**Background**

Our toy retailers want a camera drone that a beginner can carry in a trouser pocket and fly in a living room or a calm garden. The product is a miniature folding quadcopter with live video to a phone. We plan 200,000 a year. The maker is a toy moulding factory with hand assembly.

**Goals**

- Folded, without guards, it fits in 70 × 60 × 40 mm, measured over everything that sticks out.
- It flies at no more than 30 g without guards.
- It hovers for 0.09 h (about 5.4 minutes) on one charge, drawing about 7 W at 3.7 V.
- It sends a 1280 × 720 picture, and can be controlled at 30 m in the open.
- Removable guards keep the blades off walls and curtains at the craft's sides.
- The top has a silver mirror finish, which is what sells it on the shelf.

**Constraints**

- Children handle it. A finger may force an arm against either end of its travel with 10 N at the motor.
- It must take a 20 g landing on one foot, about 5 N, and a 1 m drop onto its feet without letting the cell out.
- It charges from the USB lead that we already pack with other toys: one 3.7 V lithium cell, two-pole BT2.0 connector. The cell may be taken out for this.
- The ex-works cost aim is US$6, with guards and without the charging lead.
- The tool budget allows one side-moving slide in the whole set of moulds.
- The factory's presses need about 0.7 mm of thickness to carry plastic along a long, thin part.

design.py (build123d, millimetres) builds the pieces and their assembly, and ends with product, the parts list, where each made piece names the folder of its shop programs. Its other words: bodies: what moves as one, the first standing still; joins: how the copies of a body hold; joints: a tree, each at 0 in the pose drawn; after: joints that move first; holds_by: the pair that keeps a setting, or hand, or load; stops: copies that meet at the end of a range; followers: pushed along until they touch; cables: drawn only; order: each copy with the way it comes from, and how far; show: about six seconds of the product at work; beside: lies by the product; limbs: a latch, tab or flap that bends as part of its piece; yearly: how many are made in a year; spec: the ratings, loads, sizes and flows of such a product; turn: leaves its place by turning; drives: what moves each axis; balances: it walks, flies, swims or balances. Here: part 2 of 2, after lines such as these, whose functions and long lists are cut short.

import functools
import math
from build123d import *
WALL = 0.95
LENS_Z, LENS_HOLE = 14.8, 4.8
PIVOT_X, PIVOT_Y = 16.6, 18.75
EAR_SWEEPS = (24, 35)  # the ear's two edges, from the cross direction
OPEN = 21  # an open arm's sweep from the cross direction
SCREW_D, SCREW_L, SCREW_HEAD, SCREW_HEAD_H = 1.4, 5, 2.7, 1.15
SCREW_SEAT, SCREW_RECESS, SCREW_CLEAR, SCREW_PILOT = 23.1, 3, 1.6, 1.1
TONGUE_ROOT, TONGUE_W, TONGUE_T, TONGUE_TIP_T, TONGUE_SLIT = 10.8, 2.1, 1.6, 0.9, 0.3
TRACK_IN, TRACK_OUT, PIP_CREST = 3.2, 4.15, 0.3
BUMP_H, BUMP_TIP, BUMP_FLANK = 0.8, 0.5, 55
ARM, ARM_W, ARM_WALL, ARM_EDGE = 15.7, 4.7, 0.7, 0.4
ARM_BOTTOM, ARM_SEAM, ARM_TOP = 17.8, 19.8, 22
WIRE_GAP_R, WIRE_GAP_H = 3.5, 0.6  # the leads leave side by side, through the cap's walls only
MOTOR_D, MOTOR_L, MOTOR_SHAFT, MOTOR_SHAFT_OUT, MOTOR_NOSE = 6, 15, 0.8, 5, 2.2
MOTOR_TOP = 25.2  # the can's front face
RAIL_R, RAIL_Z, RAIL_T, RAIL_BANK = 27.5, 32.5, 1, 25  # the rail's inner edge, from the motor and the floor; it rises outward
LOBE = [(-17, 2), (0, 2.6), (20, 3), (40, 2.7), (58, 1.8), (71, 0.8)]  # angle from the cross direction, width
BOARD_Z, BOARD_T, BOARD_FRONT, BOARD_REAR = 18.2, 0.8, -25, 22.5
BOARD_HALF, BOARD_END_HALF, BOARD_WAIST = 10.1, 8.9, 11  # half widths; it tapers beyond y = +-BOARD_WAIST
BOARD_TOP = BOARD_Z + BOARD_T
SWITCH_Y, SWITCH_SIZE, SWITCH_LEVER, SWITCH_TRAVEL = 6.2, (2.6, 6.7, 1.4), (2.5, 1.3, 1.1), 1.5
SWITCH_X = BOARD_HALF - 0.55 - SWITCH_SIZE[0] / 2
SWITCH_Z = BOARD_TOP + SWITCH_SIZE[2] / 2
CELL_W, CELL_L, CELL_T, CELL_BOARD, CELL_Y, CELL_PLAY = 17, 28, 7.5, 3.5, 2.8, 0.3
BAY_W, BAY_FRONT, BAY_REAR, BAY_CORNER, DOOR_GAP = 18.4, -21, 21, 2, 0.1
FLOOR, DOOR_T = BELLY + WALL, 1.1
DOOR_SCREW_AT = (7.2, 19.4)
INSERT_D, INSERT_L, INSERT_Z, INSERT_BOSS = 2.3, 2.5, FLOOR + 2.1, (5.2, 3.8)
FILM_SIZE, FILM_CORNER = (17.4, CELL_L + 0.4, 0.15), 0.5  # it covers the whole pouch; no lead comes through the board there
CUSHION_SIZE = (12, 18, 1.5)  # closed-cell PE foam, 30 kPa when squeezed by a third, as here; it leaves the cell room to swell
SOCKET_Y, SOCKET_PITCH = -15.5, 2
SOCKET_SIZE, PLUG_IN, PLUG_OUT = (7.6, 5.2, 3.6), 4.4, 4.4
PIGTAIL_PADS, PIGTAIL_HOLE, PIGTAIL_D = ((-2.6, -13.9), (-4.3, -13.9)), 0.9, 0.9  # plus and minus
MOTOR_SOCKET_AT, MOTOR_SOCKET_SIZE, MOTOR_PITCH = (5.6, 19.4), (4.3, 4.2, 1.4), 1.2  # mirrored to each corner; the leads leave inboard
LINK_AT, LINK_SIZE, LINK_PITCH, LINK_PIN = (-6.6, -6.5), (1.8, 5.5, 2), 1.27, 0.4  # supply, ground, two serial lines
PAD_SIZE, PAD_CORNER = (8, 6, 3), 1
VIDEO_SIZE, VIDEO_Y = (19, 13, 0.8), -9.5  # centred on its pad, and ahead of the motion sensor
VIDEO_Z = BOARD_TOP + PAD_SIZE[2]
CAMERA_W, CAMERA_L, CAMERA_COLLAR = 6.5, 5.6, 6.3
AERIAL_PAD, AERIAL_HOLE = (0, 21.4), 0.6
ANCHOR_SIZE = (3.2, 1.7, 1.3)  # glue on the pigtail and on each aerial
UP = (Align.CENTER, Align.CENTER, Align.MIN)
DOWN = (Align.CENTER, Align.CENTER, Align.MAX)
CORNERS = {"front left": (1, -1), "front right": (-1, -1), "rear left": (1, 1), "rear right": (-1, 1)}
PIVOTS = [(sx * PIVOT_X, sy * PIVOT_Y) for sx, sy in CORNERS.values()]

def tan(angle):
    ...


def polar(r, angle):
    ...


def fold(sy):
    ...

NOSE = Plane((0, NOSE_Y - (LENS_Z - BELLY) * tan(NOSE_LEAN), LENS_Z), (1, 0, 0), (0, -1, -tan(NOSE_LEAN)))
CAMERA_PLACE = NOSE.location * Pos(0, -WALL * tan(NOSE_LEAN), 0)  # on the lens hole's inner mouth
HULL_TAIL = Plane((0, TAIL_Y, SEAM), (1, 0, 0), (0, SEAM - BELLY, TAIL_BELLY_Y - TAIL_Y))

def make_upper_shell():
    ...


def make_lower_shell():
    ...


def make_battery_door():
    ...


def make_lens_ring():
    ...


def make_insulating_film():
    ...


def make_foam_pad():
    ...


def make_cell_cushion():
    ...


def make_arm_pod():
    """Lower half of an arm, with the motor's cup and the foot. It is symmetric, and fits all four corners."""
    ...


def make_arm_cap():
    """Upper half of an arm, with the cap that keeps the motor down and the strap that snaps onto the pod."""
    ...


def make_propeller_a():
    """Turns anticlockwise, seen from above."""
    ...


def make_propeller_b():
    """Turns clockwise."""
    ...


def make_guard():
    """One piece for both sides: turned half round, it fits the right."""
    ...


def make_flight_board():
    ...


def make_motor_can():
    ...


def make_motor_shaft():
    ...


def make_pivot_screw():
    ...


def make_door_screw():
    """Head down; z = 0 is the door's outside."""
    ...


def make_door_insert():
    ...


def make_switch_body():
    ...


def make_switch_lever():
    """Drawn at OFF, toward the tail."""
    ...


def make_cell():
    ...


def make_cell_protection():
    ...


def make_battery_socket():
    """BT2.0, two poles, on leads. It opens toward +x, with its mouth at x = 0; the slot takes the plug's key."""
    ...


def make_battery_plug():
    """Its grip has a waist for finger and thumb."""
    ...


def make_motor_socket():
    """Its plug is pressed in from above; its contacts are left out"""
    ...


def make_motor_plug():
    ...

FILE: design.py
def make_link_socket():
    with BuildPart() as socket:
        Box(*LINK_SIZE, align=UP)
        with Locations((0, 0, LINK_SIZE[2])), GridLocations(0, LINK_PITCH, 1, 4):
            Box(LINK_PIN - 0.02, LINK_PIN - 0.02, LINK_SIZE[2] - 0.2, align=DOWN, mode=Mode.SUBTRACT)
    return socket.part


def make_lead_strain_relief():
    """A dot of hot-melt that holds a lead, and takes the pull off its solder joint."""
    with BuildPart() as dot:
        with BuildSketch():
            SlotOverall(*ANCHOR_SIZE[:2])
        extrude(amount=ANCHOR_SIZE[2])
        fillet(dot.edges().group_by(Axis.Z)[-1], 0.7)
    return dot.part


def make_camera():
    """Looks along +z; z = 0 is the nose face, and the collar bears on the inside of the wall."""
    with BuildPart() as camera:
        with Locations((0, 0, -WALL)):
            Cylinder(CAMERA_COLLAR / 2, 2.4, align=DOWN)
            Cone(LENS_HOLE / 2 - 0.05, LENS_HOLE / 2 - 0.3, 0.4, align=UP)
            Cone(0.9, 1.7, 0.4, align=UP, mode=Mode.SUBTRACT)
        with Locations((0, 0, -CAMERA_L)):
            Box(CAMERA_W, CAMERA_W, 2.4, align=UP)
    return camera.part


def make_camera_lens():
    with BuildPart() as lens:
        with Locations((0, 0, -WALL)):
            Cylinder(0.9, 0.35, align=UP)
        fillet(lens.edges().group_by(Axis.Z)[-1], 0.3)
    return lens.part


def make_video_module():
    wide, long, thick = VIDEO_SIZE
    with BuildPart() as module:
        Box(wide, long, thick, align=UP)
        # flex socket, encoder, Wi-Fi chip, flash, crystal
        for x, y, size in ((0, -4.9, (8, 3, 1)), (3.5, 0, (6, 6, 0.9)), (-4, 0, (5, 5, 0.9)), (3.5, 4.7, (4, 3, 0.8)), (-4, 4.4, (3.2, 2.5, 0.7))):
            with Locations((x, y, thick)):
                Box(*size, align=UP)
        with Locations((LINK_AT[0], LINK_AT[1] - VIDEO_Y)):  # its pin header
            Box(*LINK_SIZE[:2], PAD_SIZE[2] - LINK_SIZE[2] - 0.1, align=DOWN)
            with GridLocations(0, LINK_PITCH, 1, 4):
                Box(LINK_PIN, LINK_PIN, PAD_SIZE[2] - 0.5, align=DOWN)
    return module.part


# ---------------------------------------------------------------- places
# Each propeller's heading as parked, and how far up or down its shaft it sits. Parked blades lie over each other
# and bend a little; here they are straight and pass by these heights
PARKED = {"front left": (-101, 0), "front right": (-85.5, 0.2), "rear left": (-100.5, 0), "rear right": (-83.5, -0.4)}


def heading(sx, sy):
    """The direction of a folded arm."""
    return 90 + sx * (sy * (OPEN - fold(sy)) - 90)


ARM_PLACES = {name: Location((sx * PIVOT_X, sy * PIVOT_Y, 0), (0, 0, heading(sx, sy))) for name, (sx, sy) in CORNERS.items()}
MOTOR_PLACES = {name: place * Pos(ARM, 0, MOTOR_TOP) for name, place in ARM_PLACES.items()}
PROPELLER_PLACES = {name: Location((place.position.X, place.position.Y, PARKED[name][1]), (0, 0, PARKED[name][0])) for name, place in MOTOR_PLACES.items()}
SWITCH_PLACE = Location((SWITCH_X, SWITCH_Y, SWITCH_Z))
SOCKET_PLACE = Location(((SOCKET_SIZE[0] - PLUG_OUT) / 2, SOCKET_Y, FLOOR + SOCKET_SIZE[2] / 2))  # the mated pair lies across the bay, on the door
MOTOR_SOCKET_PLACES = {name: Location((sx * MOTOR_SOCKET_AT[0], sy * MOTOR_SOCKET_AT[1], BOARD_TOP), (0, 0, 90 - 90 * sx)) for name, (sx, sy) in CORNERS.items()}
ANCHOR_PLACES = {"pigtail": Location((*tuple((Vector(PIGTAIL_PADS[0]) + PIGTAIL_PADS[1]) / 2)[:2], BOARD_Z), (180, 0, 0)),
                 "video aerial": Location((6.5, -23.3, FLOOR)),
                 "control aerial": HULL_TAIL.location * Location((0, 10.7, -WALL), (180, 0, 0))}
RAIL_TOP = RAIL_Z + max(wide for _, wide in LOBE) * tan(RAIL_BANK) + RAIL_T / 2
GUARD_PLACES = [Location((x, -5, RAIL_TOP), (0, 180, 0)) for x in (115, 132)]  # nested on the floor, on their rails
CELL_PLACE = Location((0, CELL_Y, FLOOR))

if __name__ == "__main__":
    arm_pod, arm_cap, can, shaft = make_arm_pod(), make_arm_cap(), make_motor_can(), make_motor_shaft()
    propeller_a, propeller_b, screw, anchor = make_propeller_a(), make_propeller_b(), make_pivot_screw(), make_lead_strain_relief()
    motor_socket, motor_plug, guard = make_motor_socket(), make_motor_plug(), make_guard()
    assembly = Compound(children=[
        Location() * make_lower_shell(),  # Lower shell-1
        Location() * make_upper_shell(),  # Upper shell-1
        Location() * make_battery_door(),  # Battery door-1
        *[place * arm_pod for place in ARM_PLACES.values()],  # Arm pod
        *[place * arm_cap for place in ARM_PLACES.values()],  # Arm cap
        *[place * can for place in MOTOR_PLACES.values()],  # Motor can
        *[place * shaft for place in MOTOR_PLACES.values()],  # Motor shaft
        *[PROPELLER_PLACES[name] * propeller_a for name in ("front right", "rear left")],  # Propeller A
        *[PROPELLER_PLACES[name] * propeller_b for name in ("front left", "rear right")],  # Propeller B
        *[Location((x, y, SCREW_SEAT)) * screw for x, y in PIVOTS],  # Pivot screw
        Location((*DOOR_SCREW_AT, FLOOR - DOOR_T)) * make_door_screw(),  # Door screw-1
        Location((*DOOR_SCREW_AT, INSERT_Z)) * make_door_insert(),  # Door insert-1
        Location((0, 0, BOARD_Z)) * make_flight_board(),  # Flight board-1
        *[place * anchor for place in ANCHOR_PLACES.values()],  # Lead strain relief
        *[place * motor_socket for place in MOTOR_SOCKET_PLACES.values()],  # Motor socket
        *[place * motor_plug for place in MOTOR_SOCKET_PLACES.values()],  # Motor plug
        Location((*LINK_AT, BOARD_TOP)) * make_link_socket(),  # Link socket-1
        SWITCH_PLACE * make_switch_body(),  # Switch body-1
        SWITCH_PLACE * make_switch_lever(),  # Switch lever-1
        SOCKET_PLACE * make_battery_socket(),  # Battery socket-1
        SOCKET_PLACE * make_battery_plug(),  # Battery plug-1
        CELL_PLACE * make_cell(),  # Cell-1
        CELL_PLACE * make_cell_protection(),  # Cell protection-1
        Location((0, CELL_Y, BOARD_Z - FILM_SIZE[2])) * make_insulating_film(),  # Insulating film-1
        Location((0, CELL_Y, BOARD_Z - FILM_SIZE[2] - CUSHION_SIZE[2])) * make_cell_cushion(),  # Cell cushion-1
        Location((0, VIDEO_Y, BOARD_TOP)) * make_foam_pad(),  # Foam pad-1
        Location((0, VIDEO_Y, VIDEO_Z)) * make_video_module(),  # Video module-1
        CAMERA_PLACE * make_camera(),  # Camera-1
        CAMERA_PLACE * make_camera_lens(),  # Camera lens-1
        NOSE.location * make_lens_ring(),  # Lens ring-1
        *[place * guard for place in GUARD_PLACES],  # Guard
    ])

# PRODUCT
MOTOR = "coreless motor 6 x 15, shaft 0.8, 3.7 V, 50000 rpm"
SWITCH = "slide switch SPDT MSK-12C02, surface mount, side lever 2.5 long, 12 V 0.3 A"
# The thermistor works on the cell's own protection board, so the cell has two leads.
CELL = "lithium polymer pouch cell 751725, 3.7 V, 200 mAh, 25C, with protection board and thermistor"
CAMERA = "camera module 6.5 x 6.5, 1280 x 720, 2.8 V, with flex tail"
ABOVE, BELOW = [0, 0, 1], [0, 0, -1]
PODS = {name: k for k, name in enumerate(CORNERS, 1)}
PROPELLERS = {"front left": "Propeller B-1", "front right": "Propeller A-1", "rear left": "Propeller A-2", "rear right": "Propeller B-2"}


def detent(name):
    """The tongue of one arm, which bends upward about its root."""
    half, root = (TONGUE_W + TONGUE_SLIT) / 2, ARM_PLACES[name] * Pos(TONGUE_ROOT, 0, ARM_BOTTOM + TONGUE_T / 2)
    return {"name": f"{name} detent", "of": f"Arm pod-{PODS[name]}", "at": list(root.position), "axis": list(root.y_axis.direction), "range": [0, 6.6],
            "box": [[TRACK_IN - TONGUE_SLIT / 2, -half, ARM_BOTTOM - BUMP_H - 0.1], [TONGUE_ROOT - 0.4, half, ARM_BOTTOM + TONGUE_T + 0.1]]}


def motor_lead(name, k):
    """Lead k of a motor (0 is plus): round under the can, up the duct, along the arm, round its root, and in a loop of slack to its plug."""
    sx, sy = CORNERS[name]
    side, z, wrap, apart = sx * sy, ARM_SEAM + WIRE_GAP_H / 2, ARM_W / 2 + 0.27, 0.55 * k
    y, tail, duct, bend = side * (apart - 0.275), MOTOR_TOP - MOTOR_L, ARM - MOTOR_D / 2 - 0.48, 1.8
    on_arm = [((duct + 2 * bend, y, tail + 0.4), (0, 0, -1)), ((duct + 2 * bend, y, tail), (0, 0, -1)), ((duct + bend, y, tail - bend), (-1, 0, 0)),
              ((duct, y, tail), (0, 0, 1)), ((duct, y, z - bend), (0, 0, 1)), ((duct - bend, y, z), (-1, 0, 0)), ((4.7, y, z), (-1, 0, 0))]
    on_arm += [(polar(wrap + out, side * a) + (0, 0, z + up), polar(1, side * (a + 90))) for a, out, up in ((27, apart, 0), (48, apart, 0), (112, 0, apart), (130, 0, apart))]
    place = ARM_PLACES[name]
    way = [[f"{name} arm", list((place * Pos(p)).position), list(Vector(d).rotate(Axis.Z, heading(sx, sy)))] for p, d in on_arm]
    out = polar(wrap + 0.2, 90 + EAR_SWEEPS[0]) + polar(-3.5, EAR_SWEEPS[0])
    mouth, pole, low = MOTOR_SOCKET_AT[0] - MOTOR_SOCKET_SIZE[0] / 2, MOTOR_SOCKET_AT[1] + side * (0.5 - k) * MOTOR_PITCH, BOARD_TOP + 0.8
    on_body = [((PIVOT_X + out.X, PIVOT_Y + out.Y, z + apart + 0.3), (-1, -tan(EAR_SWEEPS[0]), 0.2)), ((BOARD_END_HALF, MOTOR_SOCKET_AT[1] - 0.6, z + apart + 1.5), (-1, 0, 0.4)),
               *u_turn((mouth, pole, low + 3.1), (mouth, pole, low), (-1, 0, 0), 1.55)]
    way += [["body", [sx * p[0], sy * p[1], p[2]], [sx * d[0], sy * d[1], d[2]]] for p, d in on_body]
    colour = (("white", "black"), ("red", "blue"))[side < 0][k]
    return {"d": 0.5, "finish": f"{colour} plastic", "through": way}


def u_turn(start, end, way, bend):
    """Points and headings of a lead that leaves start along way, and comes back to end."""
    start, end, way = Vector(start), Vector(end), Vector(way)
    across, spare = (end - start).normalized(), (end - start).length - 2 * bend
    crown = [start + (way + across) * bend, end + (way - across) * bend][:2 if spare > 0.2 else 1]
    return [(tuple(p), tuple(d)) for p, d in ((start, way), *[(p, across) for p in crown], (end, -way))]


def body_cable(d, colour, *way):
    return {"d": d, "finish": f"{colour} plastic", "through": [["body", list(p), list(heading)] for p, heading in way]}


LEAD_BEND, SOCKET_END = 3 * PIGTAIL_D, (SOCKET_SIZE[0] + PLUG_OUT) / 2
POLES = [(SOCKET_Y + s * SOCKET_PITCH / 2, SOCKET_PLACE.position.Z) for s in (1, -1)]  # plus is the pole nearer the tail


def pigtail(k, colour):
    """26 AWG, 35 mm, coiled once under the board: the socket reaches 25 mm out of the belly, where both halves can be pinched."""
    (x, y), z, turn, lane = PIGTAIL_PADS[k], BOARD_Z - LEAD_BEND - 0.1 - k, 2.4, -19.8
    return body_cable(PIGTAIL_D, colour, ((x, y, BOARD_TOP), BELOW), ((x, y, z + LEAD_BEND), BELOW), ((x + LEAD_BEND, y, z), (1, 0, 0)),
                      *u_turn((turn, y, z), (turn, lane, z), (1, 0, 0), LEAD_BEND),
                      *u_turn((-SOCKET_END, lane, z + 1.8), (-SOCKET_END, *POLES[k]), (-1, 0, 0), LEAD_BEND))


def cell_lead(k, colour):
    """26 AWG, from the plug over the pigtail and between the bulkheads to the cell's protection board."""
    (y, low), high, x = POLES[k], BOARD_Z - 1.2, 2.6 - k * 2
    return body_cable(PIGTAIL_D, colour, *u_turn((SOCKET_END, y, low), (SOCKET_END, y, high), (1, 0, 0), LEAD_BEND),
                      ((x, CELL_Y - CELL_L / 2, high - 0.8), (0, 1, -0.2)))


ALL_OPEN = {f"{name} fold": fold(sy) for name, (sx, sy) in CORNERS.items()}
FRONT_OPEN, REAR_OPEN = ({joint: angle for joint, angle in ALL_OPEN.items() if joint.startswith(end)} for end in ("front", "rear"))

product = {
    "name": "Folding pocket quadcopter with camera",
    "yearly": 200000,
    "pieces": {
        "Upper shell": {"folder": "upper_shell", "material": "ABS", "finish": "chrome"},
        "Lower shell": {"folder": "lower_shell", "material": "ABS", "finish": "black plastic"},
        "Battery door": {"folder": "battery_door", "material": "ABS", "finish": "black plastic"},
        "Arm pod": {"folder": "arm_pod", "material": "PA6", "finish": "black plastic"},
        "Arm cap": {"folder": "arm_cap", "material": "PA6", "finish": "black plastic"},
        "Propeller A": {"folder": "propeller_a", "material": "PP", "finish": "#26282b plastic"},
        "Propeller B": {"folder": "propeller_b", "material": "PP", "finish": "#26282b plastic"},
        "Guard": {"folder": "guard", "material": "PP", "finish": "#26282b plastic"},
        "Flight board": {"folder": "flight_board", "material": "FR4", "finish": "green"},
        "Insulating film": {"folder": "insulating_film", "material": "PET", "finish": "clear"},
        "Foam pad": {"folder": "foam_pad", "material": "foam", "finish": "dark grey foam"},
        "Cell cushion": {"folder": "cell_cushion", "material": "foam", "finish": "dark grey foam"},
        "Lens ring": {"folder": "lens_ring", "material": "PET", "finish": "#b8bab8 plastic"},
        "Motor can": {"bought": MOTOR, "material": "steel, nickel plated", "finish": "nickel", "grams": 1.6},
        "Motor shaft": {"bought": MOTOR, "material": "stainless steel", "finish": "steel", "grams": 0.09},
        "Pivot screw": {"bought": "thread-forming pan head screw 1.4 x 5, cross recess", "material": "steel, nickel plated", "finish": "nickel", "grams": 0.09,
                        "threads": [{"male": True, "d": SCREW_D, "pitch": -0.45, "from": [0, 0, 0], "to": [0, 0, -SCREW_L]}]},
        "Door screw": {"bought": "pan head screw M1.4 x 5, cross recess", "material": "steel, nickel plated", "finish": "nickel", "grams": 0.09,
                       "threads": [{"male": True, "d": SCREW_D, "pitch": 0.3, "from": [0, 0, 0], "to": [0, 0, SCREW_L]}]},
        "Door insert": {"bought": "knurled press-in insert M1.4 x 2.5, 2.3 mm across", "material": "brass", "finish": "brass", "grams": 0.06,
                        "threads": [{"male": False, "d": SCREW_D, "pitch": 0.3, "from": [0, 0, 0], "to": [0, 0, INSERT_L]}]},
        "Switch body": {"bought": SWITCH, "material": "steel, nickel plated", "finish": "nickel", "grams": 0.07},
        "Switch lever": {"bought": SWITCH, "material": "pom", "finish": "#d8cfae plastic", "grams": 0.01},
        "Battery socket": {"bought": "socket BT2.0, 2 poles, 9 A, on a pigtail", "material": "PA66", "finish": "white plastic", "grams": 0.14},
        "Battery plug": {"bought": "plug BT2.0, 2 poles, 9 A, on the cell's leads", "material": "PA66", "finish": "white plastic", "grams": 0.08},
        "Motor socket": {"bought": "socket 1.2 mm pitch (ACH), 2 poles, 2 A, keyed, top entry, surface mount", "material": "LCP", "finish": "white plastic", "grams": 0.025},
        "Motor plug": {"bought": "plug 1.2 mm pitch (ACH), 2 poles, 2 A, keyed, on the motor's leads", "material": "PBT", "finish": "black plastic", "grams": 0.02},
        "Link socket": {"bought": "pin socket 1 x 4, 1.27 mm pitch, 2 high, 1 A, surface mount", "material": "LCP", "finish": "black plastic", "grams": 0.04},
        "Lead strain relief": {"bought": "hot-melt glue dot, cable strain relief", "material": "hot-melt glue", "finish": "#e6dfc0 plastic"},
        "Cell": {"bought": CELL, "material": "foil pouch, lithium polymer", "finish": "silver foil", "grams": 5.1},
        "Cell protection": {"bought": CELL, "material": "circuit board under polyimide tape", "finish": "yellow tape", "grams": 0.3},
        "Camera": {"bought": CAMERA, "material": "PC", "finish": "black plastic", "grams": 0.3},
        "Camera lens": {"bought": CAMERA, "material": "acrylic", "finish": "clear"},
        "Video module": {"bought": "Wi-Fi video module 2.4 GHz, 3.7 V 0.7 W, serial link on 4 pins, aerial on a coaxial lead", "material": "FR4", "finish": "#1f5f3a plastic", "grams": 0.9},
    },
    "bodies": {
        "body": ["Lower shell-1"],
        **{f"{name} arm": [f"Arm pod-{k}", f"Arm cap-{k}", f"Motor can-{k}"] for name, k in PODS.items()},
        **{f"{name} propeller": [f"Motor shaft-{k}", PROPELLERS[name]] for name, k in PODS.items()},
        "switch lever": ["Switch lever-1"],
    },
    "joins": [
        *[[f"Motor can-{k}", f"Arm pod-{k}", "press"] for k in PODS.values()],
        *[[f"Arm cap-{k}", f"Arm pod-{k}", "snap"] for k in PODS.values()],
        *[[PROPELLERS[name], f"Motor shaft-{k}", "press"] for name, k in PODS.items()],
        ["Battery door-1", "Lower shell-1", "snap"],
        ["Door insert-1", "Lower shell-1", "press"],
        ["Switch body-1", "Flight board-1", "solder"],
        *[[f"Motor socket-{k}", "Flight board-1", "solder"] for k in PODS.values()],
        ["Link socket-1", "Flight board-1", "solder"],
        *[[f"Motor plug-{k}", f"Motor socket-{k}", "press"] for k in PODS.values()],
        ["Video module-1", "Link socket-1", "press"],
        ["Battery plug-1", "Battery socket-1", "press"],  # pulled apart by hand for charging, outside the bay
        ["Battery socket-1", "Battery door-1", "rests"],
        ["Insulating film-1", "Flight board-1", "glue"],
        ["Cell cushion-1", "Insulating film-1", "glue"],
        ["Foam pad-1", "Flight board-1", "glue"],
        ["Video module-1", "Foam pad-1", "glue"],
        ["Lead strain relief-1", "Flight board-1", "glue"],
        *[[f"Lead strain relief-{k}", "Lower shell-1", "glue"] for k in (2, 3)],
        ["Camera-1", "Lower shell-1", "glue"],
        ["Lens ring-1", "Lower shell-1", "glue"],
    ],
    "joints": [
        # The front arms lie outside the rear ones, and open first. Each is held open or folded by its sprung tongue.
        *[{"name": f"{name} fold", "type": "hinge", "on": "body", "moves": f"{name} arm", "at": [sx * PIVOT_X, sy * PIVOT_Y, ARM_SEAM],
           "axis": [0, 0, sx * sy], "range": [0, fold(sy)], "holds_by": [f"Arm pod-{PODS[name]}", "Lower shell-1"],
           **({"after": FRONT_OPEN} if sy > 0 else {})} for name, (sx, sy) in CORNERS.items()],
        # each rotor is driven one way only, about its axis as given
        *[{"name": f"{name} rotor", "type": "hinge", "on": f"{name} arm", "moves": f"{name} propeller", "at": list(MOTOR_PLACES[name].position),
           "axis": [0, 0, sx * sy], "after": ALL_OPEN} for name, (sx, sy) in CORNERS.items()],
        {"name": "power", "type": "slide", "on": "body", "moves": "switch lever", "at": list(SWITCH_PLACE.position), "axis": [0, -1, 0], "range": [0, SWITCH_TRAVEL]},
    ],
    "stops": [
        # each arm's cap meets the upper shell's skirt at the same two angles
        *[{"joint": f"{name} fold", "at": angle, "between": [f"Arm pod-{k}", "Lower shell-1"]} for name, k in PODS.items() for angle in (0, fold(CORNERS[name][1]))],
        *[{"joint": "power", "at": end, "between": ["Switch lever-1", "Switch body-1"]} for end in (0, SWITCH_TRAVEL)],
    ],
    "limbs": [detent(name) for name in CORNERS],
    "followers": [{"joint": f"{name} detent", "between": [f"{name} detent", "Lower shell-1"], "toward": -1} for name in CORNERS],
    # direct drive, 0.7 mN m per A: 0.27 mN m at 23000 rpm in hover; 0.5 mN m, 0.8 A and 11 g of thrust each at 30000 rpm on the loaded cell
    "drives": [{"joint": f"{name} rotor", "by": [f"Motor can-{k}", f"Motor shaft-{k}"], "rated": 0.0004, "peak": 0.001, "speed": 180000, "brake": False}
               for name, k in PODS.items()],
    "balances": True,
    "beside": ["Guard-1", "Guard-2"],  # they fit only the opened craft
    # VBAT: 3.7 V from the cell through its protection board, the 9 A plug and the pigtail at J1; 1.8 A in hover, 3.5 A at full throttle.
    # VSW: VBAT behind the main transistor Q5 (8 milliohm), whose gate the slide switch SW1 pulls low with 0.04 mA.
    #   It feeds the motors, the regulator, the two lamps, and the video module (0.2 A) by the four-pin socket J6.
    # +3V0: regulator U4, 50 mA, for controller U1, motion sensor U2 and radio U3.
    # Motors: VSW to the 2 A sockets J2 to J5, each switched low-side by Q1 to Q4 (5.7 A) with a flyback diode; 1.4 A peak on each pair of leads.
    # Camera: 2.8 V and data from the video module over its flex tail. There are no brakes and no encoders.
    # Stop: SW1 opens Q5, which cuts the motors and all else.
    "cables": [
        *[motor_lead(name, k) for name in CORNERS for k in (0, 1)],
        *[lead(k, colour) for lead in (pigtail, cell_lead) for k, colour in enumerate(("red", "black"))],
        body_cable(0.3, "orange", ((CAMERA_PLACE * Pos(0, CAMERA_W / 2, 0.5 - CAMERA_L)).position, NOSE.y_dir), ((0, -22, VIDEO_Z + 2), (0, 1, 0)),
                   ((0, VIDEO_Y - VIDEO_SIZE[1] / 2 + 0.1, VIDEO_Z + 1.3), (0, 1, 0))),
        # The two aerials, each a quarter wave of 27 mm in its insulation, lie 43 mm apart in the black tub, below the metallised canopy, each held by a dot of glue.
        # The control aerial is in the tail; the video aerial is in the nose, and is screened until it is below the seam.
        body_cable(0.5, "white", ((*AERIAL_PAD, BOARD_TOP), BELOW), ((*AERIAL_PAD, BOARD_Z), BELOW), ((1.8, 23, 16.4), (1, 0.8, -0.2)),
                   *u_turn((5.5, 24.5, 16), (5.5, 22.9, 12.1), (1, 0, 0), 2), ((-7, 22.9, 12.1), (-1, 0, 0))),
        body_cable(0.8, "grey", ((-5.2, VIDEO_Y - VIDEO_SIZE[1] / 2, VIDEO_Z + 0.5), (0, -1, 0.6)), ((-5.2, -21, 24.1), (0, -1, 0)),
                   ((-5.2, -26.2, 21), (0, -0.3, -1)), ((-5.6, -26.4, 18), (-0.2, 0.1, -1))),
        body_cable(0.5, "white", ((-5.6, -26.4, 18), (-0.2, 0.1, -1)), ((-6.6, -24.4, 13), (0, 1, -1)), ((-4.4, -21.6, 11.6), (1, 0, 0)), ((4.4, -21.6, 11.4), (1, 0, -0.1)),
                   ((6.5, -23.3, 10.7), (0.4, -1, 0.1)), ((6.8, -25.1, 12.6), (0, -0.5, 1)), ((6.8, -26.2, 14.8), (0, -0.5, 1))),
    ],
    "order": [
        *[{"group": f"{name} arm", "steps": [
            {"put": [f"Arm pod-{k}"]},
            {"put": [f"Motor can-{k}", f"Motor shaft-{k}"], "from": ABOVE, "travel": 12},
            {"put": [f"Arm cap-{k}"], "from": ABOVE, "travel": 15}]} for name, k in PODS.items()],
        {"group": "electronics", "steps": [
            {"put": ["Flight board-1"]},
            {"put": ["Switch body-1", "Switch lever-1"], "from": ABOVE, "travel": 5},
            {"put": [*[f"Motor socket-{k}" for k in PODS.values()], "Link socket-1"], "from": ABOVE, "travel": 5},
            {"put": ["Lead strain relief-1"], "from": BELOW, "travel": 5},  # after pigtail and aerial are soldered and trimmed on top
            {"put": ["Insulating film-1"], "from": BELOW, "travel": 8},
            {"put": ["Cell cushion-1"], "from": BELOW, "travel": 8},
            {"put": ["Foam pad-1"], "from": ABOVE, "travel": 5},
            {"put": ["Video module-1"], "from": ABOVE, "travel": 5}]},
        {"put": ["Lower shell-1"]},
        {"put": ["Door insert-1"], "from": ABOVE, "travel": 15},
        {"put": ["Camera-1", "Camera lens-1"], "path": [list(-1.5 * NOSE.z_dir), [0, 0, 15]]},
        {"put": ["Lead strain relief-2", "Lead strain relief-3"], "from": ABOVE, "travel": 15},  # on the aerials, as the board is offered up
        {"put": ["@electronics"], "from": ABOVE, "travel": 15},
        *[{"put": [f"@{name} arm"], "from": ABOVE, "travel": 35} for name in reversed(CORNERS)],
        {"put": [f"Motor plug-{k}" for k in PODS.values()], "from": ABOVE, "travel": 10},
        {"put": ["Upper shell-1"], "from": ABOVE, "travel": 15},
        {"put": [f"Pivot screw-{k}" for k in PODS.values()], "from": ABOVE, "travel": 12},
        # the cell's plug meets the pigtail's socket outside the bay; the pair goes in, and the cell after it
        {"group": "battery lead", "steps": [
            {"put": ["Battery socket-1"]},
            {"put": ["Battery plug-1"], "from": [1, 0, 0], "travel": 6}]},
        {"put": ["@battery lead"], "from": BELOW, "travel": 12},
        {"put": ["Cell-1", "Cell protection-1"], "from": BELOW, "travel": 12},
        {"put": ["Battery door-1"], "turn": {"at": [0, BAY_FRONT, FLOOR], "axis": [-1, 0, 0], "angle": 20}, "path": [[0, 1.15, -0.4], [0, 0, -10]]},
        {"put": ["Door screw-1"], "from": BELOW, "travel": 8},
        {"put": ["Lens ring-1"], "from": list(NOSE.z_dir), "travel": 8},
        *[{"put": [PROPELLERS[name]], "from": ABOVE, "travel": 10} for name in reversed(CORNERS)],
        {"put": ["Guard-1", "Guard-2"], "from": ABOVE, "travel": 20},
    ],
    "show": [
        {"move": FRONT_OPEN, "seconds": 1},
        {"move": REAR_OPEN, "seconds": 1},
        {"move": {"power": SWITCH_TRAVEL}, "light": True, "seconds": 0.4},
        {"move": {f"{name} rotor": 2160 for name in CORNERS}, "seconds": 3.6, "steady": True},
    ],
    "spec": {"size": [62, 49, 30], "grams": 23, "volts": 3.7, "watts": 7, "run_hours": 0.09,
             # a finger on the pod that forces an arm against its stops, and a landing at 20 g on one foot
             "loads": [{"joint": "front left fold", "newtons": 10},
                       {"on": "Arm pod-1", "newtons": 5, "way": ABOVE, "at": list((ARM_PLACES["front left"] * Pos(ARM, 0)).position)}]},
}
